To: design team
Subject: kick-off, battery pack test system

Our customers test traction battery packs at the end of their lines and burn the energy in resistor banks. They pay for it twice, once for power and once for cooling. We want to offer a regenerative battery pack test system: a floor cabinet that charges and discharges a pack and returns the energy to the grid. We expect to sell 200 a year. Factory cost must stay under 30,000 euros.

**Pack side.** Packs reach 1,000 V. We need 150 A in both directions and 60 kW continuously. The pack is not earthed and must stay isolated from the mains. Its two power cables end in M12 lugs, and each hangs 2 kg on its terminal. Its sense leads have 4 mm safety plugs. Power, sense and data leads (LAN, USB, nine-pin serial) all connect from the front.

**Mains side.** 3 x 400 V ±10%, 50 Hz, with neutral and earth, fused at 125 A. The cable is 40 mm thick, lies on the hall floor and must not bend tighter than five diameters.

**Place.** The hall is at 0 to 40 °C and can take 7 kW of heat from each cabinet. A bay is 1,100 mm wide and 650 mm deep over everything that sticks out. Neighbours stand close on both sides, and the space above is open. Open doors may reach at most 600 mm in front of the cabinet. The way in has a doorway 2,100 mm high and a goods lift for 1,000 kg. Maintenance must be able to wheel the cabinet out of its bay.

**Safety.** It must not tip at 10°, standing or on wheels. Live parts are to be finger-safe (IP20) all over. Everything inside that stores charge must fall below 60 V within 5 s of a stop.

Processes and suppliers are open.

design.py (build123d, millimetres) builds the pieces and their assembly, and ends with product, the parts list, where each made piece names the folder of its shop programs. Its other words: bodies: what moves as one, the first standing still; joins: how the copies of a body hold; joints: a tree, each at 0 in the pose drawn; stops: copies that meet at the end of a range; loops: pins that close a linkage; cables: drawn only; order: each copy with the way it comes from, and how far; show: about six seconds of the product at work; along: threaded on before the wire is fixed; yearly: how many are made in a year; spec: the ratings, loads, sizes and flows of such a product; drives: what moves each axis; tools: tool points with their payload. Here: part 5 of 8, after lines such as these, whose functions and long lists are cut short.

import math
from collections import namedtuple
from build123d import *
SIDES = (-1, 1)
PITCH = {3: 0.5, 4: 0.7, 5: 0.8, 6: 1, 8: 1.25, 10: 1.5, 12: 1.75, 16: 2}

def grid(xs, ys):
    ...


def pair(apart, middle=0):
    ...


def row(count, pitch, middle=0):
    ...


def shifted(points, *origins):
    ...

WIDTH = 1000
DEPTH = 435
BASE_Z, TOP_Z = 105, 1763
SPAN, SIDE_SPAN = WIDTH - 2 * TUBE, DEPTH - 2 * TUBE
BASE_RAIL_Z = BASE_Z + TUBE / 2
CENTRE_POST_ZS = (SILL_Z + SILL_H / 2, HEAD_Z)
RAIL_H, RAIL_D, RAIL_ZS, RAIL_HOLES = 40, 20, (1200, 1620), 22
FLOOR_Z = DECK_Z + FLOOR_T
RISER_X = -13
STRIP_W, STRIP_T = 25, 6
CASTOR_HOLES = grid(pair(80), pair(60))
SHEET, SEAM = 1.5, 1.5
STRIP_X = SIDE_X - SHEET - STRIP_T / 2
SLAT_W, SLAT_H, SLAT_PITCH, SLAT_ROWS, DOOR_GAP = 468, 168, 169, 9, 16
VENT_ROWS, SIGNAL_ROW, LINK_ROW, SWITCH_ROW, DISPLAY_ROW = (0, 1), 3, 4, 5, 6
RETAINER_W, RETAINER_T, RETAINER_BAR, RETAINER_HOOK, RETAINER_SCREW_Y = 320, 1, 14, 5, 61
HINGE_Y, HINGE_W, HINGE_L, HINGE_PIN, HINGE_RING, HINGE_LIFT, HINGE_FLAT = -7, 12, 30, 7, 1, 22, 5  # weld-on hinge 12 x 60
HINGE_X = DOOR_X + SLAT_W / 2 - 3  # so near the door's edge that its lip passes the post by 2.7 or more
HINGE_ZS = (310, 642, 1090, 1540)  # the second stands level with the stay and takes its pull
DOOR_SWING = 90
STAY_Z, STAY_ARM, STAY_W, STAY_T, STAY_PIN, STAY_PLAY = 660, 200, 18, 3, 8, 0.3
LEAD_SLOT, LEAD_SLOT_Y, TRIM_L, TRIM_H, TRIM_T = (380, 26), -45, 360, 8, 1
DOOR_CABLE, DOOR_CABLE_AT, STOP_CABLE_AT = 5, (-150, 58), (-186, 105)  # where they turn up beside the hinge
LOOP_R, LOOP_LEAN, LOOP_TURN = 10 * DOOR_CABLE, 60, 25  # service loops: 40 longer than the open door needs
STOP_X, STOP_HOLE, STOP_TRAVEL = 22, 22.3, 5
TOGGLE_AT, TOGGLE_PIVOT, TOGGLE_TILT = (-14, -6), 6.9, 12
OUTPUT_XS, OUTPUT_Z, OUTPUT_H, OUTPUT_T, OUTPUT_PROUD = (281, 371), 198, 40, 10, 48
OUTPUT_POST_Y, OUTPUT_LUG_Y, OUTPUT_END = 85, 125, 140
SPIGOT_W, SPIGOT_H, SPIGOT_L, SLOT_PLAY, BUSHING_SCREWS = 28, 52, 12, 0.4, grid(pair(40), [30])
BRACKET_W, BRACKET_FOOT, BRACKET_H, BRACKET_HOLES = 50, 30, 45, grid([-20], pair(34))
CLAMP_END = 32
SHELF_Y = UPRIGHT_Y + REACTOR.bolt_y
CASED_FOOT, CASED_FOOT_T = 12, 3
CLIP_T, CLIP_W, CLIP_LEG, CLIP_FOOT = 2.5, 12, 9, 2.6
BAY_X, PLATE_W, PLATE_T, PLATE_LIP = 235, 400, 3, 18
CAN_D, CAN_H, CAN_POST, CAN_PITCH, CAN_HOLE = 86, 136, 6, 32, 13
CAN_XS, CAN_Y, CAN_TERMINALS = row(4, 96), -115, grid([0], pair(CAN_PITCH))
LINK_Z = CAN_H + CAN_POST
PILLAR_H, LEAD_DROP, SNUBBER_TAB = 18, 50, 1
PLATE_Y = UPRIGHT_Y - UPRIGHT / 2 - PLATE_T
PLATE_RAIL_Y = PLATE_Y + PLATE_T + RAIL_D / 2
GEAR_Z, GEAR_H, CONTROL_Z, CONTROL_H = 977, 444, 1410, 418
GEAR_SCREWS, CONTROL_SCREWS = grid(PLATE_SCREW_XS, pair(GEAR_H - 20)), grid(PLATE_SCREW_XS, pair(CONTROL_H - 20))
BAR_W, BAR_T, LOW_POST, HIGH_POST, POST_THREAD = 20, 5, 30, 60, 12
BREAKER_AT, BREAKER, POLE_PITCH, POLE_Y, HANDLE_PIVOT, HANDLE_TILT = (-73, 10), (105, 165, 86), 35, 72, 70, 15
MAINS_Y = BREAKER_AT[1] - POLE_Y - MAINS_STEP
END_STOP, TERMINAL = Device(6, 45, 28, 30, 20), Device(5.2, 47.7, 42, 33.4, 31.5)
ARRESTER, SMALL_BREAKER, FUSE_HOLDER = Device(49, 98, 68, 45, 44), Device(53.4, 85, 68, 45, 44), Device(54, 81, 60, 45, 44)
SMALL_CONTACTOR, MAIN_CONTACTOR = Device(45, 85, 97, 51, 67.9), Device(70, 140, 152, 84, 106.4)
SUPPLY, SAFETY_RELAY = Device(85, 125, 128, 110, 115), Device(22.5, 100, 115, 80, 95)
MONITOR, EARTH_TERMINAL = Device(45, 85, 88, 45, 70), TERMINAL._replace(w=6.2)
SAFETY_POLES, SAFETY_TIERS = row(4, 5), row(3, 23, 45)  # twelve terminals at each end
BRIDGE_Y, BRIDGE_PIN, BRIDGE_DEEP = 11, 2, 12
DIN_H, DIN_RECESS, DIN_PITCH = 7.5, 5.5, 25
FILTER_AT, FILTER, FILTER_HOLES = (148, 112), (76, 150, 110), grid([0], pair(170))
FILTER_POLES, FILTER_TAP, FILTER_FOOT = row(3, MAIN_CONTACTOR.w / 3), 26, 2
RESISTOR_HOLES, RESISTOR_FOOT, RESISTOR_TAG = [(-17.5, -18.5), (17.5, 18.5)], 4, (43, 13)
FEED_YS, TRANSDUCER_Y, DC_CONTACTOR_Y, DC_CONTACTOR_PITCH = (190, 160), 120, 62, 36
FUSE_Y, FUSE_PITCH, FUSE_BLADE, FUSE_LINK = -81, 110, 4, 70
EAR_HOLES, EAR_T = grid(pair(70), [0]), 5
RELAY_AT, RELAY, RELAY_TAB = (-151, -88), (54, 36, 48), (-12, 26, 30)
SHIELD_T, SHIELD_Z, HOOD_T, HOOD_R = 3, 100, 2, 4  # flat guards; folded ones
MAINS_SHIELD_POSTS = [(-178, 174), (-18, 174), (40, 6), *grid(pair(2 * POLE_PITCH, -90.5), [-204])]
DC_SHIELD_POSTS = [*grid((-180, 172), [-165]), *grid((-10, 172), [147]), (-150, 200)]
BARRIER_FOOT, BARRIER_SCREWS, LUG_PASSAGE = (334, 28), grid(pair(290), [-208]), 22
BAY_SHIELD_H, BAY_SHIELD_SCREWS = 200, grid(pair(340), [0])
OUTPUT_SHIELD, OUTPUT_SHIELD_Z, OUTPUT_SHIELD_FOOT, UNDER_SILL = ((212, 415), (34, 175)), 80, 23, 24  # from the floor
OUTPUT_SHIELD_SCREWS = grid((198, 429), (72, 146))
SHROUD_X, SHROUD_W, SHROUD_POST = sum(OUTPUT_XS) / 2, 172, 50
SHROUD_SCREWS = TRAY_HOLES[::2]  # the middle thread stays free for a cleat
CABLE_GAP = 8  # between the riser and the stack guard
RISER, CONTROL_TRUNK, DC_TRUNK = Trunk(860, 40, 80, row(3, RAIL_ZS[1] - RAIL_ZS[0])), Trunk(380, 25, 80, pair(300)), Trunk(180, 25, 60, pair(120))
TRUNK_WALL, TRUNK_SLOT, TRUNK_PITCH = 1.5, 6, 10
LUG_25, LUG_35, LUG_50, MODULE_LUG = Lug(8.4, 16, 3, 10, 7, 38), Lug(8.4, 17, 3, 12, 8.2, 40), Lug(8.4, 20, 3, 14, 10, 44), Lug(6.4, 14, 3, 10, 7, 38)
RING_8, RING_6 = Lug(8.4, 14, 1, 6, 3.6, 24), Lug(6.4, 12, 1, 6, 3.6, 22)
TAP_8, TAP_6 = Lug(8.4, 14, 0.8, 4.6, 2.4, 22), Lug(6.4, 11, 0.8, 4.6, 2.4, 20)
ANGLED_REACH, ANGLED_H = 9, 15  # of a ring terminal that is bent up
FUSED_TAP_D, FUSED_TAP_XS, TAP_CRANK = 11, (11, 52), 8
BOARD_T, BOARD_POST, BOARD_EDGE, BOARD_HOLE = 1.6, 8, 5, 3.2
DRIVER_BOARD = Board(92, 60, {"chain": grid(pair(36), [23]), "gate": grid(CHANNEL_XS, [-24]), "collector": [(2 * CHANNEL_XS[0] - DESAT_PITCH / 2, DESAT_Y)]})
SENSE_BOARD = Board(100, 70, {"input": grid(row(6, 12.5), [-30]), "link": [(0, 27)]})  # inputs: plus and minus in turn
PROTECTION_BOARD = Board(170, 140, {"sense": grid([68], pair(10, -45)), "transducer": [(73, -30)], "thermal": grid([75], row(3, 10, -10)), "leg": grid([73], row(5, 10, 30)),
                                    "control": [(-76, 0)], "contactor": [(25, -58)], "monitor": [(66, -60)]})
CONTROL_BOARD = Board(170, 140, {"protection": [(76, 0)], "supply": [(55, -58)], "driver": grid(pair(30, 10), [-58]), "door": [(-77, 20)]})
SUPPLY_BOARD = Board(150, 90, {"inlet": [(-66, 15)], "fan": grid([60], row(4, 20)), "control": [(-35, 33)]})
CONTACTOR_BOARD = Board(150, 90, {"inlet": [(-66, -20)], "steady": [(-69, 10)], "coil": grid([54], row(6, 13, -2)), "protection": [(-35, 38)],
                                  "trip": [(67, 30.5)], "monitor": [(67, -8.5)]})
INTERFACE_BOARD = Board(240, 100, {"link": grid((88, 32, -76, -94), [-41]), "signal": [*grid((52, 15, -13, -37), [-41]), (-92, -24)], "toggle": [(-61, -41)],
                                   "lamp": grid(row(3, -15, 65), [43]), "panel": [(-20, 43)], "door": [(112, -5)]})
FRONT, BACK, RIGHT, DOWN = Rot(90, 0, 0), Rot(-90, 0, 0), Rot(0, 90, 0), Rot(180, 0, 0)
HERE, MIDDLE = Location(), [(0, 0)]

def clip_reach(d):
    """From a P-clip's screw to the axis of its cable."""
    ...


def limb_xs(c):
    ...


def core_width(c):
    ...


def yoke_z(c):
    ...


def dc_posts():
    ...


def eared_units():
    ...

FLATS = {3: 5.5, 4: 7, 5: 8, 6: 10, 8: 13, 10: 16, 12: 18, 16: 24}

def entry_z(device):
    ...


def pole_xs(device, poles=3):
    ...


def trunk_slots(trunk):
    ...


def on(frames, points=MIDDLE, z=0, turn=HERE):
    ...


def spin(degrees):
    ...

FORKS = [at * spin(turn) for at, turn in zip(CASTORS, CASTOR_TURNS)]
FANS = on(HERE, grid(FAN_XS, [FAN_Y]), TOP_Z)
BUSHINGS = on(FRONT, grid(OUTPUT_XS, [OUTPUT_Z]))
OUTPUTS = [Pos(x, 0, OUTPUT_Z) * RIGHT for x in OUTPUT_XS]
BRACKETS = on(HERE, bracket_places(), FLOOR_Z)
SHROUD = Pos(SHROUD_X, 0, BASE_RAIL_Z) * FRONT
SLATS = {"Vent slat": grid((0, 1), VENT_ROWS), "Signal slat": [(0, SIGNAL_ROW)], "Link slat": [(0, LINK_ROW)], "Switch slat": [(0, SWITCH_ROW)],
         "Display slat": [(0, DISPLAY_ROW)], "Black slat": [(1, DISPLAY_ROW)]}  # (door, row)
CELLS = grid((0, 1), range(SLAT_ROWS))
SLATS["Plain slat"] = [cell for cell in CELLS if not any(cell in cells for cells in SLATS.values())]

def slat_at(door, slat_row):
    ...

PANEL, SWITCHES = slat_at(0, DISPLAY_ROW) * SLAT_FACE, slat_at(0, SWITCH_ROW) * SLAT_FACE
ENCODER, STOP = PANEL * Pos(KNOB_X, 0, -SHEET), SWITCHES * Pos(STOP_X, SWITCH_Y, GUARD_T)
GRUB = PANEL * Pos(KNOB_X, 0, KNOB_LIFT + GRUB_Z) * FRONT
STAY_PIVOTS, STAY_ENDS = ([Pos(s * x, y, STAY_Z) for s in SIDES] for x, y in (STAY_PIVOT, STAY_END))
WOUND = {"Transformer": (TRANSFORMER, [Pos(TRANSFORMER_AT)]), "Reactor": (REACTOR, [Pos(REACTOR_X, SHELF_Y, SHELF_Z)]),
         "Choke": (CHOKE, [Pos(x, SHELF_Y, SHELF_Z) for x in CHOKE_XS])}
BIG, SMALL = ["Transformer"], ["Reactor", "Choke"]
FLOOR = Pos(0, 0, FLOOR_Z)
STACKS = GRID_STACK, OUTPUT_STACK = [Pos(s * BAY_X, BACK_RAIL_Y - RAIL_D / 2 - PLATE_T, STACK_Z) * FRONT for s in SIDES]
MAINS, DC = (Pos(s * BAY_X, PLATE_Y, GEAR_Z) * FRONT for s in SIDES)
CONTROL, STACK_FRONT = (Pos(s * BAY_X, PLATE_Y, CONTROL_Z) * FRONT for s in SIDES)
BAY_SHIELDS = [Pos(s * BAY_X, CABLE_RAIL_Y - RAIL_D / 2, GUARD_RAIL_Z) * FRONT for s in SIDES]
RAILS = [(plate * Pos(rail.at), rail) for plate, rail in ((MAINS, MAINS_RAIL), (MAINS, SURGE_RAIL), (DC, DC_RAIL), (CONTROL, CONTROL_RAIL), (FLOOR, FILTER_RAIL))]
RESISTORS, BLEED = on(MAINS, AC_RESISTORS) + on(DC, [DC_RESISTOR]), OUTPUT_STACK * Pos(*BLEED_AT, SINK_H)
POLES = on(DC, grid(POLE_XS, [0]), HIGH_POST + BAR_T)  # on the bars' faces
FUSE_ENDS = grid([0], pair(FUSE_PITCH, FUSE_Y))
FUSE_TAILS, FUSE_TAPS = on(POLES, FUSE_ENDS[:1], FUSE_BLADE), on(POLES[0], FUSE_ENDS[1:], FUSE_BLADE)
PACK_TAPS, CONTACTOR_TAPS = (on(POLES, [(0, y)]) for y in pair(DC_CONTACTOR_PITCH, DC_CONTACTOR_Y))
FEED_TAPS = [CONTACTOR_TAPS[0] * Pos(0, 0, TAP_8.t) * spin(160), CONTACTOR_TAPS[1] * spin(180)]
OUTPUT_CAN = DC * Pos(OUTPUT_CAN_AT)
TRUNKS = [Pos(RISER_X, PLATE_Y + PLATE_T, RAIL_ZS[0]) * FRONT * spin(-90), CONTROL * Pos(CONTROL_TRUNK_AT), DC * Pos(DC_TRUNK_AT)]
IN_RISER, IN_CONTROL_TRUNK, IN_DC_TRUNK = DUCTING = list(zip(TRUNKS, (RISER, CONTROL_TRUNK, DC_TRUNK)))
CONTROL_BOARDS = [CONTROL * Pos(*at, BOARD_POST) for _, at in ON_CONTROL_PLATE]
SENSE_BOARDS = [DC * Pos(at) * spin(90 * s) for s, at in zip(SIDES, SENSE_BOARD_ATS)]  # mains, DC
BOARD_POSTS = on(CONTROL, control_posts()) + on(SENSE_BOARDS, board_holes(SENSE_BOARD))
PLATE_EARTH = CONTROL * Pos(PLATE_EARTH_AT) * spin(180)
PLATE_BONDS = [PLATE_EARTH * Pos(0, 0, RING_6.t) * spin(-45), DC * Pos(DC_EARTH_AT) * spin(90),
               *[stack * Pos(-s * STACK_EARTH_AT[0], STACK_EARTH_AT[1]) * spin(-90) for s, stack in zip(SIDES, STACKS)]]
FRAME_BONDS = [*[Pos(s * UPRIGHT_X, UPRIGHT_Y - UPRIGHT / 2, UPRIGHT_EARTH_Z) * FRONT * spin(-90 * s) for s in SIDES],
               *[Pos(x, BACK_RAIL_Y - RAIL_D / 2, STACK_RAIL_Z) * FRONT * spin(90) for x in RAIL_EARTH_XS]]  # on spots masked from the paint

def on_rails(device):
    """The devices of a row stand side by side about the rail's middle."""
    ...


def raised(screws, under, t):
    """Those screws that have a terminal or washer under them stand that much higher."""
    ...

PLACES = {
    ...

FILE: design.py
    "Precharge contactor": on_rails(SMALL_CONTACTOR),
    "Main contactor": on_rails(MAIN_CONTACTOR),
    "Precharge resistor": RESISTORS[:3],
    "Precharge resistor core": RESISTORS[:3],
    "DC precharge resistor": RESISTORS[3:],
    "DC precharge resistor core": RESISTORS[3:],
    "Resistor screw": on(RESISTORS, RESISTOR_HOLES, RESISTOR_FOOT),
    # DC plate and output
    "DC plate": [DC],
    "DC insulator": on(DC, dc_posts()),
    "DC insulator bolt": on(DC, dc_posts(), -PLATE_T, DOWN),
    "DC contactor": on(DC, eared_units()[:2]),
    "Current transducer": on(DC, eared_units()[2:3]),
    "Precharge relay": on(DC, [RELAY_AT]),
    "DC fuse holder": on_rails(FUSE_HOLDER)[1:2],
    "DC DIN rail": [RAILS[2][0]],
    "Insulation monitor": on_rails(MONITOR),
    "Monitor earth terminal": on_rails(EARTH_TERMINAL),
    "DC unit screw": on(DC, shifted(EAR_HOLES, *eared_units()), EAR_T),
    "Feed bar": on(POLES, [(0, FEED_YS[0])], -BAR_T),
    "Fuse bar": on(POLES, [(0, FUSE_Y + (FUSE_PITCH + FUSE_LINK) / 2)], -BAR_T),
    "Fuse spacer": on(POLES, FUSE_ENDS[:1], -BAR_T),
    "DC fuse": on(POLES, [(0, FUSE_Y)]),
    "Tap ring terminal": [FUSE_TAPS[0] * spin(180), CONTACTOR_TAPS[0] * spin(205)],
    "DC fused tap": on(PACK_TAPS, turn=spin(180)) + FEED_TAPS,
    "Fuse bolt": raised(raised(on(POLES, FUSE_ENDS, FUSE_BLADE), FUSE_TAPS, TAP_8.t), FUSE_TAILS, LUG_50.t),
    "Choke lug": on(POLES[0], grid([0], FEED_YS), turn=spin(180)),
    "DC lug": on(FUSE_TAILS, turn=spin(-90)) + on(POLES[1], [(0, FEED_YS[0])], turn=spin(90)),
    "Feed ring terminal": [pole * Pos(0, FEED_YS[1], z) * spin(turn) for pole, z, turn in zip(POLES, (LUG_25.t, 0), (-20, 180))],
    "DC terminal bolt": on(FEED_TAPS + PACK_TAPS, z=TAP_8.t) + on(POLES, [(0, FEED_YS[0])], LUG_50.t),
    "DC lug bolt": [pole * Pos(0, FEED_YS[1], z + RING_8.t) for pole, z in zip(POLES, (LUG_25.t, 0))],
    "DC lug nut": on(POLES, [(0, FEED_YS[1])], -BAR_T, DOWN),
    "Output capacitor": [OUTPUT_CAN],
    "Output capacitor nut": on(OUTPUT_CAN, z=-PLATE_T, turn=DOWN),
    "Output ring terminal": on(OUTPUT_CAN, CAN_TERMINALS, LINK_Z),
    "Output capacitor bolt": on(OUTPUT_CAN, CAN_TERMINALS, LINK_Z + RING_6.t),
    "Terminal cap": on(OUTPUT_CAN, z=CAN_H),
    "Output bar": [Pos(x, 0, OUTPUT_Z) for x in OUTPUT_XS],
    "Output bushing": BUSHINGS,
    "Bushing screw": on(BUSHINGS, BUSHING_SCREWS, -SHEET, DOWN),
    "Output bracket": BRACKETS,
    "Bracket screw": on(BRACKETS, BRACKET_HOLES, PLATE_T),
    "Output insulator": on(OUTPUTS, [(0, OUTPUT_POST_Y)], -OUTPUT_T / 2 - LOW_POST),
    "Output insulator bolt": on(OUTPUTS, [(0, OUTPUT_POST_Y)], -OUTPUT_T / 2 - LOW_POST - PLATE_T, DOWN),
    "Output bar bolt": on(OUTPUTS, [(0, OUTPUT_POST_Y)], OUTPUT_T / 2),
    "Output lug": on(OUTPUTS, [(0, OUTPUT_LUG_Y)], OUTPUT_T / 2, spin(180)),
    "Output lug bolt": on(OUTPUTS, [(0, OUTPUT_LUG_Y)], OUTPUT_T / 2 + LUG_50.t),
    "Output lug nut": on(OUTPUTS, [(0, OUTPUT_LUG_Y)], -OUTPUT_T / 2, DOWN),
    # Control plate and guards
    "Control plate": [CONTROL],
    "Plate screw": on([MAINS, DC], GEAR_SCREWS[1::2]) + on([CONTROL, STACK_FRONT], CONTROL_SCREWS),
    "Lower plate screw": on([MAINS, DC], GEAR_SCREWS[::2]),
    "Control DIN rail": [RAILS[3][0]],
    "Control breaker": on_rails(SMALL_BREAKER),
    "Control power supply": on_rails(SUPPLY),
    "Safety relay": on_rails(SAFETY_RELAY),
    "Fuse terminal": on_rails(TERMINAL)[:1],
    "Rail terminal": on_rails(TERMINAL)[1:],
    "Terminal bridge": on(on_rails(TERMINAL)[::2], [(TERMINAL.w / 2, BRIDGE_Y)], TERMINAL.d + DIN_RECESS),
    "Riser duct": [TRUNKS[0]],
    "Riser duct lid": [TRUNKS[0]],
    "Control duct": [TRUNKS[1]],
    "Control duct lid": [TRUNKS[1]],
    "DC duct": [TRUNKS[2]],
    "DC duct lid": [TRUNKS[2]],
    "Wiring duct screw": [at for frame, trunk in DUCTING for at in on(frame, grid(trunk.screws, [0]), TRUNK_WALL)],
    "Plate earth lug": [PLATE_EARTH],
    "Plate earth screw": on(PLATE_EARTH, z=2 * RING_6.t),
    "Plate earth nut": on(PLATE_EARTH, z=-PLATE_T, turn=DOWN),
    "Plate bond lug": PLATE_BONDS,
    "Plate bond screw": on(PLATE_BONDS[1:], z=RING_6.t),
    "Rail bond lug": FRAME_BONDS,
    "Rail bond screw": on(FRAME_BONDS, z=RING_6.t),
    "Board standoff": BOARD_POSTS,
    "Control board": [CONTROL_BOARDS[0]],
    "Protection board": [CONTROL_BOARDS[1]],
    "Supply board": [CONTROL_BOARDS[2]],
    "Contactor board": [CONTROL_BOARDS[3]],
    "Voltage sense board": on(SENSE_BOARDS, z=BOARD_POST),
    "Board screw": on(BOARD_POSTS, z=BOARD_POST + BOARD_T),
    "Guard standoff": on(MAINS, MAINS_SHIELD_POSTS) + on(DC, DC_SHIELD_POSTS),
    "Mains guard": on(MAINS, z=SHIELD_Z),
    "DC guard": on(DC, z=SHIELD_Z),
    "DC barrier": [DC],
    "DC barrier screw": on(DC, BARRIER_SCREWS, HOOD_T),
    "Stack guard": [STACK_FRONT],
    "Guard screw": on(MAINS, MAINS_SHIELD_POSTS, SHIELD_Z + HOOD_T) + on(DC, DC_SHIELD_POSTS, SHIELD_Z + HOOD_T),
    "Transformer guard": BAY_SHIELDS,
    "Transformer guard screw": on(BAY_SHIELDS, BAY_SHIELD_SCREWS, SHIELD_T),
    "Output guard": on(HERE, z=FLOOR_Z + OUTPUT_SHIELD_Z),
    "Output guard screw": on(FLOOR, OUTPUT_SHIELD_SCREWS, HOOD_T),
    "Output tray": [Pos(SHROUD_X, 0, BASE_RAIL_Z)],
    "Shroud standoff": on(SHROUD, SHROUD_SCREWS, HOOD_T),
    "Output shroud": on(SHROUD, z=HOOD_T + SHROUD_POST),
    "Shroud screw": on(SHROUD, SHROUD_SCREWS, 2 * HOOD_T + SHROUD_POST),
}

# ======== Words for product

STEEL, SHEET_STEEL, GALVANISED, COPPER, CASE = "mild steel S235", "steel DC01", "galvanised steel DX51D", "copper ETP", "PA6-GF30 V0"
CORE_STEEL, THIN_CORE_STEEL = "grain-oriented electrical steel", "electrical steel NO20"
GREY, WHITE = "#8f8c87 paint", "#e4e4e0 paint"
BLACK, PALE, GREEN, RED, CREAM = "black plastic", "light grey plastic", "green plastic", "#a5281e plastic", "#d8cf9f plastic"
FOOT = "levelling foot M16 x 70, base 70, 800 kg"
CASTOR = "low heavy swivel castor 72 x 48 nylon, plate 100 x 82, 350 kg"
FAN_UNIT = "axial fan 200 x 200 x 60, brushless motor 24 V 48 W, 3000 rpm, 800 m3/h, ball bearings, tacho"
GLAND = "nylon cable gland M63 x 1.5, for a cable of 34 to 45 mm"
HINGE_UNIT = "weld-on lift-off hinge, drop profile 12 x 60, steel pin 7, brass ring"
SENSE_UNIT = "4 mm safety socket M12 x 0.75 with nut and insulating sleeve, 1000 V CAT III"
LATCH = "quarter-turn latch M12 with locking patch and detent, ramped double cam 30, hex socket 5"
ENCODER_UNIT = "surface-mount rotary encoder 12 mm, 20 detents, flatted shaft 15"
LAMP = "panel indicator lamp 16 mm, LED, 24 V DC, lens 17"
STOP_UNIT = "emergency stop button 22 mm, smooth 40 mm mushroom, twist release, 2 NC"
TOGGLE_UNIT = "miniature toggle switch M6 with nut, on-on, 3 A"
BREAKER_UNIT = "moulded-case breaker 3-pole 160 A 36 kA, thermal release set to 125 A, shunt release 24 V DC 10 W"
PRECHARGE_UNIT, DC_PRECHARGE_UNIT, BLEED_UNIT = (f"aluminium-cased resistor {value} 100 W 1900 V" for value in ("3.3 ohm", "47 ohm", "22 kohm"))


def made(folder, material, finish):
    return {"folder": folder, "material": material, "finish": finish}


def standard(name):
    return {"bought": name}


def unit(name, material, finish, grams, threads=None):
    return {"bought": name, "material": material, "finish": finish, "grams": grams, **({"threads": threads} if threads else {})}


def male(d, z0, z1, pitch=None):
    return [{"male": True, "d": d, "pitch": pitch or PITCH[d], "from": [0, 0, z0], "to": [0, 0, z1]}]


def female(d, z0, z1, at=MIDDLE, pitch=None):
    return [{"male": False, "d": d, "pitch": pitch or PITCH[d], "from": [x, y, z0], "to": [x, y, z1]} for x, y in at]


def terminal_bolt(d, length):
    return unit(f"hexagon screw with captive conical washer M{d} x {length}, class 8.8, DIN 6900", "steel", "zinc steel", round(0.006 * d * d * (length + 3 * d), 1), male(d, 0, -length))


def shoulder_screw(shoulder):
    return unit(f"shoulder screw {STAY_PIN} x {shoulder}, M6 with locking patch", "steel", "blackened steel", round(7 + 0.4 * shoulder), male(6, 0, -9.5))


def standoff(d, length, stud=6):
    return unit(f"hexagon standoff M{d} x {length}, male-female", "brass", "nickel", round(0.007 * FLATS[d] ** 2 * length, 1), male(d, 0, -stud) + female(d, length, length - 2 * d))


def p_clip(d):
    return unit(f"cushioned steel P-clip for a {d} mm cable, M5", "steel lined with rubber", "black rubber", round(2 + 0.45 * d))


def trunking(trunk, walls=0):
    return unit(f"slotted wiring duct {trunk.w} x {trunk.h} with lid, {trunk.length} long", "PVC", "grey plastic", round(0.0021 * trunk.length * (trunk.w + walls)))


def din_rail(rail):
    return unit(f"DIN rail 35 x 7.5, slotted, {rail.length} long", "steel", "zinc steel", round(0.35 * rail.length))


def post_threads(high):
    return female(8, 0, POST_THREAD) + female(8, high, high - POST_THREAD)


def capacitor(name):
    return unit(name, "aluminium filled with film and resin", "aluminium", 1000, male(12, 0, -16) + female(6, LINK_Z, CAN_H - 4, CAN_TERMINALS))


def fused_tap(d, amps=1, form="straight"):
    return unit(f"fused voltage tap for a bar, {form} ring M{d}, fuse {amps} A 1100 V DC", "copper in a PA6 V0 holder", BLACK, 12)


def port_unit(name, port, finish, grams):
    return unit(name, "PBT-GF30 V0", finish, grams, female(3, -SHEET, -SHEET - 5, grid(pair(port.pitch), [0])))


BLACK_SCREW = {"bought": "ISO7380 M5x8", "finish": "blackened steel"}
SERRATED_SCREW = unit("button screw M5 x 10, serrated under the head", "steel", "blackened steel", 2.2, male(5, 0, -10))
WELD_NUT = unit("hexagon weld nut DIN 929 M5", "steel", GREY, 1.7, female(5, -0.7, 4))
LOW_INSULATOR = unit("busbar insulator 30 high M8", "BMC with brass inserts", RED, 38, post_threads(LOW_POST))
LUG_16_M6, LUG_16_M8, LUG_25_M6, LUG_25_M8, LUG_35_M8, LUG_50_M8 = (
    unit(f"tubular cable lug {section} mm2 M{d}", "copper", "tin", grams) for section, d, grams in ((16, 6, 9), (16, 8, 10), (25, 6, 12), (25, 8, 13), (35, 8, 18), (50, 8, 26)))
RING_M6, RING_M8 = unit("ring terminal 6 mm2 M6", "copper", "tin", 2), unit("ring terminal 6 mm2 M8", "copper", "tin", 3)
ANGLED_M6 = unit("right-angle ring terminal 1.5 mm2 M6", "copper", "tin", 1.5)
TERMINAL_CAP = unit("push-on terminal cover for an 86 mm can", "PC V0", BLACK, 30)


def every(*pieces, where=lambda p: True):
    """The copies of these pieces, or those whose place passes a test."""
    return [f"{piece}-{k}" for piece in pieces for k, at in enumerate(PLACES[piece], 1) if where(at.position)]


def place(copy):
    piece, _, k = copy.rpartition("-")
    return PLACES[piece][int(k) - 1]


def of_side(side, *pieces):
    return every(*pieces, where=lambda p: p.X * side > 0)


def nearest(copy, *pieces):
    return min(every(*pieces), key=lambda other: (place(other).position - place(copy).position).length)


def point(frame, x=0, y=0, z=0):
    return (frame * Pos(x, y, z)).position


def way(frame, x=0, y=0, z=0):
    return point(frame, x, y, z) - frame.position


def slat_copy(cell):
    return next(f"{name}-{cells.index(cell) + 1}" for name, cells in SLATS.items() if cell in cells)


def slat_studs(cell):
    return every("Slat stud")[4 * CELLS.index(cell):][:4]


def of_wound(c, at, *pieces):
    return every(*pieces, where=lambda p: abs(p.X - at.position.X) < core_width(c) / 2 + CLAMP_END)


def core_pieces(kind):
    """What the lower and the upper clamps grip."""
    return [f"{kind} core", f"{kind} yoke"] if kind in SMALL else [f"{kind} yoke"]


# ======== Bodies and joins

HANDS = dict(zip(SIDES, ("left", "right")))
SOCKETS = ["Bus socket", "Serial socket", "Network socket", "USB socket", "Signal socket"]
LENSES = ["Red lamp lens", "Yellow lamp lens", "Green lamp lens"]
TRANSFORMER_LIMBS = ["Outer core limb", "Centre core limb"]
DIN_RAILS = ["DIN rail", "Short DIN rail", "DC DIN rail", "Control DIN rail"]
ON_DOORS = ["Left door leaf", "Right door leaf", "Hinge upper half", "Door tab", *SLATS, "Slat stud", "Slat nut",
            "Filter mat", "Filter retainer", "Retainer weld nut", "Retainer thumb screw", "Door seal", "Stay lower washer", "Stay upper washer",
            "Stay friction spring", "Stay end screw", "Door magnet", "Magnet screw", "Door earth stud", "Door earth lug", "Door earth washer", "Door earth nut",
            "Overlay", "Overlay tape", "Panel standoff", "Panel board", "Panel screw", "Display", "Keypad", "Encoder body",
            "Lamp bezel", *LENSES, "Lamp nut", "Stop guard", "Emergency stop body", "Emergency stop nut",
            "Emergency stop contacts", "Toggle switch body", "Toggle switch nut", *SOCKETS, "Bus thumb screw", "Jack post", "Socket screw", "Interface standoff",
            "Interface board", "Interface screw", "Edge trim", "Clip weld nut", "Door clip standoff", "Door cable clip", "Door clip screw",
            "Door duct", "Door duct lid", "Door duct screw"]
BODIES = {
    "frame": every("Plinth rail"),
    **{f"{hand} door": of_side(s, *ON_DOORS) for s, hand in HANDS.items()},
    **{f"{hand} stay": of_side(s, "Door stay") for s, hand in HANDS.items()},
    **{f"{body} {k}": [copy] for body, piece in (("latch", "Latch cam"), ("fan", "Fan rotor"), ("fork", "Castor fork"), ("wheel", "Castor wheel")) for k, copy in enumerate(every(piece), 1)},
    "knob": every("Encoder shaft", "Knob", "Knob insert", "Knob set screw"),
    "stop button": every("Emergency stop head"),
    "toggle": every("Toggle switch lever"),
    "breaker handle": every("Main breaker handle"),
}


def joined(how, copies, *pieces):
    """Each copy is joined to the nearest copy of the pieces."""
    return [[copy, nearest(copy, *pieces), how] for copy in copies]


def all_joined(how, copies, others):
    return [[a, b, how] for a in copies for b in others]


def varnished(kind, clamp_pieces, outer):
    """The varnish binds core, clamps, blocks and coils into one."""
    c, frames = WOUND[kind]
    joins = []
    for at in frames:
        both, mine = of_wound(c, at, *core_pieces(kind)), of_wound(c, at, *clamp_pieces)
        gaps = of_wound(c, at, "Gap spacer") if c.gap else []
        joins += [[copy, both[place(copy).position.Z > at.position.Z + 2 * c.limb], "glue"] for copy in mine + gaps]
        for spacer in of_wound(c, at, f"{kind} block"):
            clamp = min(mine, key=lambda other: (place(other).position - place(spacer).position).length)
            joins += all_joined("glue", [spacer], [clamp, *(of_wound(c, at, outer) if c.gap else [nearest(spacer, outer)])])
    return joins


POSTS, LEAVES, CORNER_PADS = ("Front post", "Rear post"), ("Left door leaf", "Right door leaf"), ("Corner pad", "Rear corner pad")
JOINS = [
    # MIG welds, ground flush outside; floor and baffle are stitched
    *all_joined("weld", ["Plinth rail-1", "Sill-1", "Cable rail-1", "Guard rail-1", "Top rail-1"], every("Front post")),
    *all_joined("weld", ["Base bearer-2", "Stack rail-1", "Duct rail-1", "Top rail-2"], every("Rear post")),
    *all_joined("weld", every("Plate rail", "Sensor rail"), every("Upright")),
    *joined("weld", every("Shelf seat"), "Upright", "Rear post"),
    *all_joined("weld", every("Stack guide pin"), ["Duct rail-1"]),
    *all_joined("weld", ["Base bearer-1"], every("Side rail")[:2]),
    *[join for s in SIDES for join in all_joined("weld", of_side(s, "Side rail"), of_side(s, *POSTS, "Upright"))],
    *all_joined("weld", ["Centre post-1"], ["Sill-1", "Top rail-1", *every("Interlock pad")]),
    *all_joined("weld", ["Gland box-1"], ["Floor plate-1", "Gland plate-1"]),
    *all_joined("weld", ["Floor plate-1"], every("Plinth rail", "Base bearer")),
    *all_joined("weld", ["Air baffle-1"], ["Plate rail-1", "Duct rail-1"]),
    *joined("weld", every(*CORNER_PADS, "Eye block", "Panel strip", "Plinth tab", "Post tab", "Clip pad"), *POSTS),
    *joined("weld", every(*CORNER_PADS), "Side rail"),
    *joined("weld", every(*CORNER_PADS), "Plinth rail", "Base bearer"),
    *joined("weld", every("Base nut bar", "Shelf nut bar"), "Base bearer", "Front shelf bearer", "Rear shelf bearer"),
    *joined("weld", every("Earth tab"), "Upright"),
    *joined("weld", every("Door tab", "Clip weld nut", "Retainer weld nut"), *LEAVES),
    # Each hinge is tacked whole, with the door shimmed in its place, so that all four stand in line
    *joined("weld", every("Hinge lower half"), *POSTS),
    *joined("weld", every("Hinge upper half"), *LEAVES),
    # Studs, standoffs and nuts are self-clinching: the sheet flows into their groove
    *[[stud, slat_copy(cell), "press"] for cell in CELLS for stud in slat_studs(cell)],
    *joined("press", every("Panel standoff"), "Display slat"),
    *joined("press", every("Door earth stud"), *LEAVES),
    *joined("press", every("Floor clinch nut", "Stack clinch nut"), "Floor plate", "Stack plate"),
    *joined("press", every("Plate earth nut"), "Control plate"),
    *joined("glue", every(*LENSES), "Lamp bezel"),  # each lamp is bought with its lens sealed in
    ["Knob insert-1", "Knob-1", "press"],  # knurled and set hot
    ["Terminal cap-1", "Output capacitor-1", "press"],  # the slotted skirt springs over the can
    *[[f"Terminal bridge-{k // 2 + 1}", terminal, "press"] for k, terminal in enumerate(every("Fuse terminal", "Rail terminal"))],  # the pins are sprung
    *joined("glue", every("Door seal"), *LEAVES),
    *all_joined("clamp", ["Left door leaf-1"], every("Edge trim")),
    *all_joined("glue", every("Overlay tape"), every("Overlay", "Display slat")),
    *joined("solder", every("Display", "Encoder body"), "Panel board"),
    *joined("clamp", every("Rail end clip"), *DIN_RAILS),
    # Cores and coils are bound by their impregnating varnish
    *varnished("Transformer", ["Transformer clamp", "Terminal clamp"], "Secondary winding"),
    *varnished("Reactor", ["Reactor clamp"], "Inductor former"),
    *varnished("Choke", ["Choke clamp"], "Inductor former"),
    *joined("glue", every("Transformer former", "Barrier wrap"), "Primary winding"),
    *joined("glue", every("Barrier wrap", "Duct stick"), "Screen winding"),
    *joined("glue", every("Duct stick", "Winding thermal switch"), "Secondary winding", "Inductor winding"),
    *joined("glue", every("Inductor former"), "Inductor winding"),
    *joined("glue", every("Gap spacer"), "Reactor core", "Choke core"),
    *all_joined("glue", every(*TRANSFORMER_LIMBS), every("Transformer yoke")),
    # Laminated bars: the bushes are soldered on, then the layers are glued in a hot press, all but the cans' fingers
    *joined("solder", every("Plus bush"), "Grid plus plate", "Output plus plate"),
    *joined("solder", every("Minus bush"), "Grid minus plate", "Output minus plate"),
    *[[f"{stack} insulation-1", f"{stack} {pole} plate-1", "glue"] for stack in ("Grid", "Output") for pole in ("plus", "minus")],
]


def hinge(name, parent, body, frame, axis=(0, 0, 1), **more):
    return {"name": name, "type": "hinge", "on": parent, "moves": body, "at": point(frame), "axis": way(frame, *axis), **more}


UNLOCKED = {f"latch {k}": 90 for k in (1, 2, 3)}
JOINTS = [
    *[hinge(f"{hand} door", "frame", f"{hand} door", Pos(s * HINGE_X, HINGE_Y, HINGE_ZS[2]), (0, 0, s), range=[0, DOOR_SWING], after=UNLOCKED) for s, hand in HANDS.items()],
    *[hinge(f"{hand} stay", "frame", f"{hand} stay", at) for at, hand in zip(STAY_PIVOTS, HANDS.values())],
    *[hinge(f"latch {k}", "frame", f"latch {k}", at, range=[0, 90], holds_by=[f"Latch housing-{k}", f"Latch cam-{k}"]) for k, at in enumerate(PLACES["Latch cam"], 1)],
    *[hinge(f"fan {k}", "frame", f"fan {k}", at) for k, at in enumerate(FANS, 1)],
    *[hinge(f"castor swivel {k}", "frame", f"fork {k}", at) for k, at in enumerate(FORKS, 1)],
    *[hinge(f"castor wheel {k}", f"fork {k}", f"wheel {k}", at) for k, at in enumerate(PLACES["Castor wheel"], 1)],
    hinge("knob", "left door", "knob", ENCODER),
    hinge("toggle", "left door", "toggle", place("Toggle switch lever-1"), (1, 0, 0), range=[0, 2 * TOGGLE_TILT], holds_by=every("Toggle switch body", "Toggle switch lever")),
    hinge("breaker handle", "frame", "breaker handle", place("Main breaker handle-1"), (1, 0, 0), range=[0, 2 * HANDLE_TILT], holds_by=every("Main breaker case", "Main breaker handle")),
    {"name": "emergency stop", "type": "slide", "on": "left door", "moves": "stop button", "at": point(STOP), "axis": way(STOP, z=-1), "range": [0, STOP_TRAVEL],
     "holds_by": every("Emergency stop body", "Emergency stop head")},
]

# ======== Order of assembly

X, Y, Z = Vector(1, 0, 0), Vector(0, 1, 0), Vector(0, 0, 1)
PAST_PAD = STRIP_T / 2 * X  # between the clip pad and the centre post


def put(copies, *moves):
    """One step: a piece's name or a list of copies, and the moves from their place outward."""
    step = {"put": every(copies) if isinstance(copies, str) else copies}
    if len(moves) == 1:
        return {**step, "from": moves[0].normalized(), "travel": round(moves[0].length)}
    return {**step, "path": list(moves)} if moves else step


def each(pieces, *moves, where=lambda p: True):
    """A step for each of these pieces, all along the same way."""
    return [put(copies, *moves) for piece in pieces if (copies := every(piece, where=where))]


def whole(fixed, other, *moves, where=lambda p: True):
    """A step for each bought unit of two pieces."""
    return [put(list(both), *moves) for both in zip(every(fixed, where=where), every(other, where=where))]


def built(name, steps, *moves):
    return [{"group": name, "steps": steps}, put([f"@{name}"], *moves)]


def with_nut_bar(bearer, *moves):
    return built(bearer.lower().replace("-", " "), [put([bearer]), put([nearest(bearer, "Base nut bar", "Shelf nut bar")], WIDTH * X)], *moves)


def frame_steps():
    return [
        put(["Plinth rail-1"]), put("Corner pad", -60 * Z), put("Front post", 100 * Z), put(every("Side rail")[:2], 500 * Y),
        put("Rear corner pad", -60 * Z), put("Rear post", 100 * Y), *[step for bearer in every("Base bearer") for step in with_nut_bar(bearer, 1700 * Z)],
        *built("floor", [put("Floor plate"), put("Floor clinch nut", -20 * Z), *each(["Gland box", "Gland plate"], 20 * Z)], 1700 * Z),
        put("Upright", 1700 * Z), put("Earth tab", -40 * X),
        put("Shelf seat", 40 * Z), *each(["Plate rail", "Sensor rail", "Cable rail", "Guard rail", "Sill"], -300 * Y),
        *each(["Stack rail", "Duct rail", "Stack guide pin"], 100 * Y),
        put("Air baffle", 150 * Z), put("Centre post", -60 * Y), put(every("Side rail")[2:], 80 * Z), *each(["Top rail", "Eye block"], 80 * Z),
        *[put(of_side(s, "Panel strip"), 40 * s * X) for s in SIDES], *each(["Plinth tab", "Post tab", "Clip pad", "Interlock pad", "Hinge lower half"], -60 * Y),
        *[put([f"Castor {part}-{k}" for part in ("plate", "fork", "wheel")], (250 if k % 2 == 0 else -250) * Y) for k in (1, 2, 3, 4)],
        *[put(every("Castor bolt")[k::4], -13 * Z, 0.7 * Vector(hole), -120 * Z) for k, hole in enumerate(CASTOR_HOLES)],
        *[step for k in (1, 2, 3, 4) for step in built(f"foot {k}", [put([f"Foot base-{k}", f"Foot stud-{k}"]), put([f"Foot lock nut-{k}"], 60 * Z)], -60 * Z)],
        put("Mains gland", 40 * Z, -200 * Y), put("Baffle grommet", 150 * Z),
    ]


def wound_steps(kind, k, family, clamp_pieces, coil_pieces):
    c, at = WOUND[kind][0], WOUND[kind][1][k]
    middle, gaps = point(at, z=(c.limb + yoke_z(c)) / 2), ["Gap spacer"] if c.gap else []

    def mine(pieces, level=0, face=0):
        return [n for n in of_wound(c, at, *pieces) if (p := place(n).position - middle).Z * level >= 0 and p.Y * face >= 0]

    def coil(limb, x):
        """Wound on its former, then lowered over the limb."""
        layers = [[n for n in mine([piece]) if abs(place(n).position.X - middle.X - x) < (c.limb + c.window_w) / 2] for piece in coil_pieces]
        return built(f"{kind.lower()} {k + 1} coil {limb}", [
            put(layers[0]), *[put(layer, 350 * Z) if "stick" in layer[0] else {**put(layer), "in_place": "wound"} for layer in layers[1:]]], 450 * Z)

    def clamped(level):
        return [*[put(mine(clamp_pieces, level, s), 80 * s * Y) for s in SIDES], put(mine([f"{family} bolt"], level), -220 * Y), put(mine([f"{family} nut"], level), 60 * Y)]

    return [
        put(mine(core_pieces(kind), -1)), *([put(mine(TRANSFORMER_LIMBS), 400 * Z)] if kind in BIG else []),
        *clamped(-1), put(mine([f"{kind} block"], -1), 450 * Z), *[step for limb, x in enumerate(limb_xs(c), 1) for step in coil(limb, x)],
        *[put(mine([piece], 1), 150 * Z) for piece in (*gaps, f"{kind} yoke", f"{kind} block")], *clamped(1),
        put(mine([f"{family} rod"]), 500 * Z), put([n for n in mine(["Winding thermal switch"], 1) if place(n).position.Z < middle.Z + c.coil_h], -30 * Y),
        *[put(mine([f"{family} rod nut"], level, s), 18 * level * Z, 50 * s * Y) for level in SIDES for s in SIDES],
        *([put(mine([f"{kind} lead brace"]), 40 * Z), put(mine(["Lead brace bolt"]), 40 * Z)] if kind in SMALL else []),
    ]


def power_steps():
    small_coils = ["Inductor former", "Inductor winding"]
    big_coils = ["Transformer former", "Primary winding", "Barrier wrap", "Screen winding", "Duct stick", "Secondary winding"]
    transformer = wound_steps("Transformer", 0, "Transformer", ["Transformer clamp", "Terminal clamp"], big_coils)
    return [
        *built("transformer", [*transformer, put("Transformer insulator", 40 * Z), put("Transformer insulator bolt", -20 * Z, -50 * Y),
                               *each(["Transformer earth lug", "Screen ring terminal", "Transformer earth screw", "Screen earth screw"], -70 * Y),
                               *each(["Wire clip standoff", "Filter wire clip", "Wire clip screw"], -70 * Y),
                               *each(["Winding lug", "Transformer cable lug", "Reactor lead lug", "Secondary ring terminal", "Transformer terminal bolt"], 40 * Z)], 20 * Z, 400 * Y),
        *with_nut_bar("Front shelf bearer-1", 20 * Z, 300 * Y), *with_nut_bar("Rear shelf bearer-1", 20 * Z, 100 * Y), put("Shelf bolt", -25 * Z, 250 * Y),
        *each(["Lead clip", "Clip screw"], 50 * Y, where=lambda p: p.Y > SHELF_Y),
        *built("reactor", wound_steps("Reactor", 0, "Inductor", ["Reactor clamp"], small_coils), 300 * Y),
        *[step for k in (0, 1) for step in built(f"choke {k + 1}", wound_steps("Choke", k, "Inductor", ["Choke clamp"], small_coils), 300 * Y)],
        *[put(every(piece)[back::2], 27 * Z, *aside, 45 * SIDES[back] * Y) for piece, aside in (("Transformer foot bolt", [-35 * X]), ("Inductor foot bolt", [])) for back in (0, 1)],
        *each(["Inductor earth bar", "Inductor earth lug", "Inductor earth screw", "Bridge fuse holder", "Fuse holder screw"], 30 * Z, 300 * Y, where=lambda p: p.X > -SPAN / 2),
        *each(["Inductor earth lug", "Inductor earth screw"], 30 * Y, -100 * X, where=lambda p: p.X < -SPAN / 2),
        *[step for k in (1, 2) for step in built(f"output {k}", [
            put([f"Output bracket-{k}"]), put([f"Output insulator-{k}"], 40 * X), put([f"Output insulator bolt-{k}"], -40 * X),
            *[put([f"{piece}-{k}"], 40 * X) for piece in ("Output bar", "Output bar bolt", "Output lug", "Output lug bolt")], put([f"Output lug nut-{k}"], -40 * X)],
            3 * Z, 550 * Y)],
        put("Bracket screw", 150 * Z, -150 * Y),
        *rail_steps(4, 1, "Filter fuse holder"), *each(["Filter capacitor", "Damping resistor", "Damping resistor screw"], 200 * Z, 250 * Y),
        put("Filter capacitor nut", -30 * Z, -150 * X, -70 * Z),
        *built("plinth cover", [put("Plinth cover"), *each(["Output bushing", "Remote sense socket"], -50 * Y), *each(["Bushing screw", "Sense socket nut"], 50 * Y)], -80 * Y),
        *each(["Cover earth screw", "Plinth screw"], -30 * Y, where=lambda p: p.Y < SHEET),
    ]

def stack_steps(side, name):
    def here(p):
        return p.X * side > 0

    plus, minus = every("Plus bush", where=here), every("Minus bush", where=here)
    return built(f"{name} stack", [
        put(of_side(side, "Stack plate")), put(of_side(side, "Stack clinch nut"), 20 * Y),
        *each(["Plate bond lug", "Plate bond screw"], -40 * Y, where=lambda p: here(p) and p.Y > SHELF_Y),
        *built(f"{name} air channel", [put(f"{name} heat sink"), *[
            step for s in SIDES for step in each(["Heat sink cheek", "Heat sink screw"], 30 * s * X, where=lambda p: here(p) and (p.X - side * BAY_X) * s > 0)]], -200 * Y),
        *whole("Bleed resistor", "Bleed resistor core", -200 * Y, where=here),
        *each(["Cheek screw", "IGBT module", "Module screw", "Driver standoff", "Gate driver board", "Driver screw",
               "Bleed screw", "Discharge resistor", "Discharge relay", "Discharge screw", "Heat sink thermostat", "Thermostat screw", "Link capacitor"], -200 * Y, where=here),
        put(of_side(side, "Link capacitor nut"), 30 * Y),
        *built(f"{name} laminated bar", [put(f"{name} plus plate"), put(plus, 20 * Y), put(f"{name} insulation", -20 * Y),
                                         *built(f"{name} minus layer", [put(f"{name} minus plate"), put(minus, 20 * Y)], -20 * Y)], -60 * Y),
        *each(["Bleed fused tap", "Discharge fused tap", "Capacitor terminal bolt", "Snubber capacitor", "Collector ring terminal", "Module terminal bolt",
               "Phase pillar", "Phase lug", "Phase bolt"], -80 * Y, where=here),
    ], -200 * Y, -side * PAST_PAD, -250 * Y)


def rail_steps(k, side, *devices):
    # The row slides onto the rail from one end, and clip on from the front
    middle, half, out = RAILS[k][0].position, RAILS[k][1].length / 2, way(RAILS[k][0], z=1)

    def here(p):
        return (p - middle).length < half

    copies = sorted(every(*devices, "Rail end clip", where=here), key=lambda copy: side * place(copy).position.X)
    return [*each([*DIN_RAILS, "DIN rail screw"], 40 * out, where=here),
            *[put([copy], (middle.X - place(copy).position.X + side * (half + 45)) * X, 200 * out) for copy in copies]]


def plate_steps():
    def left(p):
        return p.X < RISER_X - RISER.w / 2

    def right(p):
        return p.X > 0

    out, past_post = -200 * Y, (-70 * Y, 16 * X, -200 * Y)
    return [
        *built("mains plate", [
            put("Mains plate"), *rail_steps(0, -1, "Precharge fuse holder", "Precharge contactor", "Main contactor"), *rail_steps(1, 1, "Surge arrester"),
            *whole("Precharge resistor", "Precharge resistor core", out),
            *each(["Mains filter", "Mains filter screw", "Resistor screw", "Earth pillar", "Mains insulator"], out, where=left),
            put(every("Main breaker case", "Main breaker handle"), out), put("Breaker screw", out), put("Mains insulator bolt", 30 * Y),
            *each(["Earth bar", "Mains bar", "Frame bond lug", "Mains bar bolt", "Mains lug", "Mains ring terminal", "Mains lug bolt", "Earth bar bolt",
                   "Breaker lug", "Surge ring terminal", "Breaker terminal bolt"], out),
            *each(["Earth bar lug", "Earth bar washer", "Mains lug nut"], 14 * Y, -100 * Z, where=lambda p: p.Z < GEAR_Z + MAINS_Y),
            *each(["Earth bar washer", "Mains lug nut"], 14 * Y, 36 * Z, out, where=lambda p: p.Z > GEAR_Z + MAINS_Y)], -300 * Y),
        {**put("Stack guard", -300 * Y), "turn": {"at": point(STACK_FRONT, PLATE_W / 2), "axis": Z, "angle": 30}},
        *built("DC plate", [
            put("DC plate"), *rail_steps(2, 1, "Monitor earth terminal", "Insulation monitor", "DC fuse holder"), *whole("DC precharge resistor", "DC precharge resistor core", out),
            *each(["DC insulator", "DC contactor", "Current transducer", "Precharge relay", "DC unit screw", "Resistor screw", "Output capacitor"], out, where=right),
            *each(["DC insulator bolt", "Output capacitor nut"], 30 * Y), put("Feed bar", 180 * Z),
            *each(["Plate bond lug", "Plate bond screw"], out, where=lambda p: p.Z < GEAR_Z),
            *each(["Fuse bar", "Fuse spacer", "DC fuse", "Tap ring terminal", "DC fused tap", "Choke lug", "DC lug", "Fuse bolt", "Feed ring terminal", "DC terminal bolt", "DC lug bolt",
                   "Output ring terminal", "Output capacitor bolt", "Terminal cap"], out),
            *each(["DC duct", "Wiring duct screw", "Board standoff", "Voltage sense board", "Board screw"], out, where=right),
            put("DC lug nut", 15 * Y)], -300 * Y),
        *built("control plate", [
            put("Control plate"), put("Plate earth nut", 20 * Y),
            *rail_steps(3, 1, "Control breaker", "Control power supply", "Safety relay", "Fuse terminal", "Rail terminal"), put("Terminal bridge", out),
            put("Plate earth lug", out), put(["Plate bond lug-1"], out),
            *each(["Control duct", "Wiring duct screw", "Plate earth screw", "Board standoff", "Control board", "Protection board", "Supply board",
                   "Contactor board", "Board screw"], out, where=left)], -150 * Y, PAST_PAD, -150 * Y),
        put("Riser duct lid", -90 * Y, 100 * X, -200 * Y), *each(["Control duct lid", "DC duct lid"], -300 * Y),
        *each(["Plate screw", "Lower plate screw", "Guard standoff", "Mains guard"], -300 * Y),
        put("DC barrier", *past_post), put("DC barrier screw", -300 * Y), put("DC guard", *past_post), put("Guard screw", -300 * Y),
        put("Transformer guard", 100 * Z, -150 * Y), put("Transformer guard screw", -150 * Y),
        put("Output guard", (UNDER_SILL - 2) * Y, (CENTRE_POST_ZS[0] - FLOOR_Z + 2) * Z, -250 * Y), put("Output guard screw", 120 * Z, -250 * Y),
        *each(["Output tray", "Shroud standoff", "Output shroud", "Shroud screw"], -80 * Y),
    ]


def slat_steps(cell):
    name, out = slat_copy(cell), way(PANEL, z=70)
    low = slat_at(*cell).position - SLAT_H / 2 * Z

    def inside(p):
        return abs(p.X - low.X) < SLAT_W / 2 and -0.5 < p.Z - low.Z < SLAT_H

    steps = [put([name]), put(slat_studs(cell), 20 * Y), *each(["Filter mat"], 70 * Y, where=inside),
             *each(SOCKETS, 10 * Z, 6 * Y, 18 * Z, 60 * Y, where=inside), *each(["Bus thumb screw", "Jack post", "Socket screw"], -20 * Z, where=inside)]
    if cell == (0, LINK_ROW):
        steps += [put(every("Toggle switch body", "Toggle switch lever"), 9.5 * Z, way(place("Toggle switch lever-1"), z=-13), 6 * Y, 18 * Z, 60 * Y),
                  put("Toggle switch nut", -30 * Z)]
    if cell == (0, SWITCH_ROW):
        steps += [*[put([f"Lamp bezel-{k}", f"{lens}-1"], out) for k, lens in enumerate(LENSES, 1)], put("Stop guard", out),
                  put(every("Emergency stop body", "Emergency stop head"), out), *each(["Lamp nut", "Emergency stop nut", "Emergency stop contacts"], -out)]
    if cell == (0, DISPLAY_ROW):
        steps += [*each(["Panel standoff", "Overlay tape", "Overlay"], out),
                  *built("panel board", [put("Panel board"), put(every("Encoder body", "Encoder shaft"), out), *each(["Display", "Keypad"], out)], -out),
                  put("Panel screw", -out), *built("knob", [put("Knob"), put("Knob insert", way(GRUB, z=15))], out), put("Knob set screw", way(GRUB, z=30))]
    return built(name.lower().replace("-", " "), steps, -120 * Y)


def door_steps(door):
    side = SIDES[door]

    def here(p):
        return p.X * side > 0

    return built(f"{HANDS[side]} door", [
        put(LEAVES[door]), *each(["Hinge upper half", "Door tab"], 40 * Y, where=here), put(of_side(side, "Door earth stud"), -30 * Y),
        *each(["Clip weld nut", "Retainer weld nut"], -30 * Y, where=here), *each(["Edge trim"], -(TRIM_H + 2) * Z, 40 * Y, where=here),
        *[step for k in range(SLAT_ROWS) for step in slat_steps((door, k))],
        *each(["Filter retainer"], (RETAINER_HOOK + 0.5) * Z, 70 * Y, where=here),
        *each(["Retainer thumb screw", "Slat nut", "Door seal", "Door magnet", "Magnet screw", "Door earth lug", "Door earth washer", "Door earth nut",
               "Interface standoff", "Interface board", "Interface screw", "Door clip standoff", "Door cable clip", "Door clip screw",
               "Door duct", "Door duct screw", "Door duct lid"], 70 * Y, where=here),
        *each(["Stay lower washer", "Door stay", "Stay upper washer", "Stay friction spring", "Stay end screw"], 35 * Z, 70 * Y, where=here),
    ], (HINGE_LIFT + 1) * Z, -150 * Y)


ORDER = [
    *frame_steps(),
    *each(["Lead clip", "Sense wire clip", "Mains clip standoff", "Output clip standoff", "Mains cable clip", "Output cable clip", "Sense cable clip", "Filter bundle clip",
           "Clip screw"], 450 * Y, where=lambda p: p.Y < SHELF_Y),
    *each(["Rail bond lug", "Rail bond screw"], -100 * Y),
    *each(["Primary cable clip", "Primary clip screw"], 30 * Z, -150 * Y), *each(["Earth tab lug", "Earth tab screw"], 60 * X, 60 * Z, -300 * Y),
    *power_steps(),
    put("Air duct", -200 * Z, -450 * Y), put("Duct screw", -130 * Y, -200 * Z, -320 * Y),
    *stack_steps(-1, "Grid"), *stack_steps(1, "Output"), put("Stack screw", -450 * Y),
    *each(["Link bar", "Link fused tap", "Link bolt", "Return lug", "Return bolt"], -100 * Y, 200 * X, -200 * Y),
    *[put(of_side(s, "Link nut"), 14 * Y, -25 * s * X, 200 * Y) for s in SIDES], put("Return nut", 200 * Y),
    put("Leg current sensor", 2 * Z, -300 * Y), put("Current sensor screw", 25 * Z, -300 * Y),
    *[put(copies, -100 * Y, -100 * X, -200 * Y) for copies in ("Riser duct", every("Wiring duct screw")[:3])],
    *plate_steps(),
    *each(["Door interlock switch", "Interlock screw"], -60 * Y),
    *each(["Frame earth lug", "Frame earth screw"], -80 * Y), *each(["Post cable clip", "Post clip screw"], 30 * X, -80 * Y),
    put("Stay pivot washer", 20 * Z, -80 * Y), *door_steps(0), *door_steps(1),
    *[{**put([f"Latch housing-{k}", f"Latch cam-{k}"], -100 * Y), "turn": {"at": at.position, "axis": Y, "angle": 90}} for k, at in enumerate(PLACES["Latch cam"], 1)],
    *[put(of_side(s, "Stay pivot screw"), 150 * Z, 80 * Y, 200 * s * X) for s in SIDES],
    *built("roof", [put("Roof"), *whole("Fan motor frame", "Fan rotor", -80 * Z), put("Fan screw", 20 * Z)], 100 * Z),
    *each(["Cover earth screw", "Roof screw", "Eye washer", "Eye bolt"], 50 * Z, where=lambda p: p.Z > TOP_Z),
    *[step for s in SIDES for step in each(["Side panel", "Cover earth screw", "Side screw"], 40 * s * X, where=lambda p: p.X * s > STRIP_X)],
    *built("lower rear cover", [put("Lower rear cover"), *each(["Rear cover liner", "Rear cover stiffener"], -40 * Y), put("Stiffener screw", 20 * Y)], 40 * Y),
    *each(["Rear cover", "Cover earth screw", "Rear screw"], 40 * Y, where=lambda p: p.Y > DEPTH),
]

# ======== Cables

BEND = 3.2  # diameters
POWER, LEAD, PLUS, EARTH, SIGNAL = "black rubber", "white rubber", "red rubber", "green rubber", "grey rubber"
LEAD_FRONT, LEAD_OVER = 115, 1130
BACK_LAYER, *LAYERS = row(9, -5, 160)  # the cables lie in the ducts in layers, from the back
PASSAGE_X = 28  # between the riser and the right bay's plates
GAP_X = RISER_X + (RISER.w + CABLE_GAP) / 2
BEHIND_RAILS = PLATE_RAIL_Y + RAIL_D / 2 + 5
OVER_STACK = point(GRID_STACK, z=LINK_Z + PILLAR_H + MODULE_LUG.barrel + 6).Y  # thin wires cross the stacks in front of the phase leads
PLUGS = {"Control board": CONTROL_BOARD, "Protection board": PROTECTION_BOARD, "Supply board": SUPPLY_BOARD, "Contactor board": CONTACTOR_BOARD,
         "Voltage sense board": SENSE_BOARD, "Gate driver board": DRIVER_BOARD, "Interface board": INTERFACE_BOARD}


def run(body, d, corners):
    """Straight lengths from corner to corner, with a bend at each."""
    corners = [Vector(p) for p in corners]
    ways = [(b - a).normalized() for a, b in zip(corners, corners[1:])]
    through = [[body, corners[0], ways[0]]]
    for corner, u, v in zip(corners[1:], ways, ways[1:]):
        back = BEND * d * math.tan(math.radians(u.get_angle(v)) / 2)
        through += [[body, corner - back * u, u], [body, corner + back * v, v]]
    return [*through, [body, corners[-1], ways[-1]]]


def cable(d, finish, *corners, body="frame"):
    return {"d": d, "finish": finish, "through": run(body, d, corners)}


def door_cable(d, finish, door, on_door, on_frame, loop=()):
    """It hangs free beside the hinge line, and twists as the door swings."""
    return {"d": d, "finish": finish, "through": [*run(door, d, on_door), *loop, *run("frame", d, on_frame)]}


def looped_cable(finish, on_door, on_frame):
    """From the left door's clip up to the post's, in a bow that flattens as the door opens."""
    out, rise, reach = way(spin(LOOP_TURN), 1), math.sin(math.radians(LOOP_LEAN)), math.cos(math.radians(LOOP_LEAN))
    loop = [[body, clip + LOOP_R * ((1 - reach) * out + side * rise * Z), reach * Z + side * rise * out]
            for body, clip, side in (("left door", on_door[-1], 1), ("frame", on_frame[0], -1))]
    return door_cable(DOOR_CABLE, finish, "left door", on_door, on_frame, loop)


def via(frame, *points):
    return [point(frame, *p) for p in points]


def steps(start, *moves):
    """A way from a point; each move gives the coordinates that change."""
    corners = [Vector(start)]
    for move in moves:
        corners.append(Vector(*[move.get(axis, value) for axis, value in zip("xyz", corners[-1])]))
    return corners


def mouth(piece, k, lug, beyond=0):
    return point(PLACES[piece][k], lug.length + beyond, 0, lug.barrel / 2)


def angled_mouth(piece, k):
    return point(PLACES[piece][k], ANGLED_REACH, 0, ANGLED_H)


def tap_end(piece, k, crank=0):
    """Where a fused tap's wire leaves it, and where it may turn."""
    return via(PLACES[piece][k], *[(FUSED_TAP_XS[1] + beyond, 0, crank + FUSED_TAP_D / 2) for beyond in (0, 10)])


def cased_ends(size, frame, y=0):
    return [point(frame, x, y, size.h / 2) for x in pair(size.length - 2 * CASED_FOOT)]


def relay_tabs(relay):
    x, reach, z = RELAY_TAB
    return via(relay, (x, -reach, z), (x, reach, z))


def safety_pin(x, tier, end, beyond=-5):
    return point(on_rails(SAFETY_RELAY)[0], x, end * (SAFETY_RELAY.h / 2 + beyond), SAFETY_TIERS[tier])


def safety_sheath(tier, end):
    """Where the 4-core of one tier of the safety relay starts, and where it may turn."""
    return [safety_pin(0, tier, end, beyond) for beyond in (12, 18)]


def past_guard(layer, **level):
    """Moves from behind the stack guard, through its gap, to the riser's side."""
    return dict(x=GAP_X, **level), dict(y=PLATE_Y - 8), dict(x=PASSAGE_X, y=LAYERS[layer])


def in_clip(clip, d, along=0):
    return point(clip, clip_reach(d), along, d / 2 + CLIP_T)


def resistor_tags(resistor):
    return [point(resistor, side * RESISTOR_TAG[0], 0, RESISTOR_TAG[1]) for side in SIDES]


def entry(device, pole, poles, end, k=0):
    return point(on_rails(device)[k], pole_xs(device, poles)[pole], end * (device.h / 2 - min(5, device.w / poles - 5)), entry_z(device))


def arch(a, b, rise):
    return [a, a + rise, b + rise, b]


def plug(board, name, k=0, copy=0, pin=(0, 0)):
    return point(PLACES[board][copy] * Pos(pin), *PLUGS[board].plugs[name][k], BOARD_T)


def lifted(start, layer):
    return steps(start, dict(y=LAYERS[layer]))


def ducted(duct, lane, corners):
    """The way goes on through the duct's nearest slot, to a lane that far from its middle."""
    frame, trunk = duct
    x, y, z = (frame.inverse() * Pos(corners[-1])).position
    slot = min(trunk_slots(trunk), key=lambda at: abs(at - x))
    return [*corners, point(frame, x + (slot - x) * (lane - y) / (math.copysign(trunk.w / 2, y) - y), lane, z)]


def laid(d, finish, lane, start, end, duct=IN_RISER):
    """A cable whose two ways, each from its terminal, meet in a duct."""
    return cable(d, finish, *ducted(duct, lane, start), *ducted(duct, lane, end)[::-1])


def filter_tap(pole, end):
    return point(MAINS * Pos(FILTER_AT), FILTER_POLES[pole], end * (FILTER[1] / 2 - 5), FILTER_TAP)
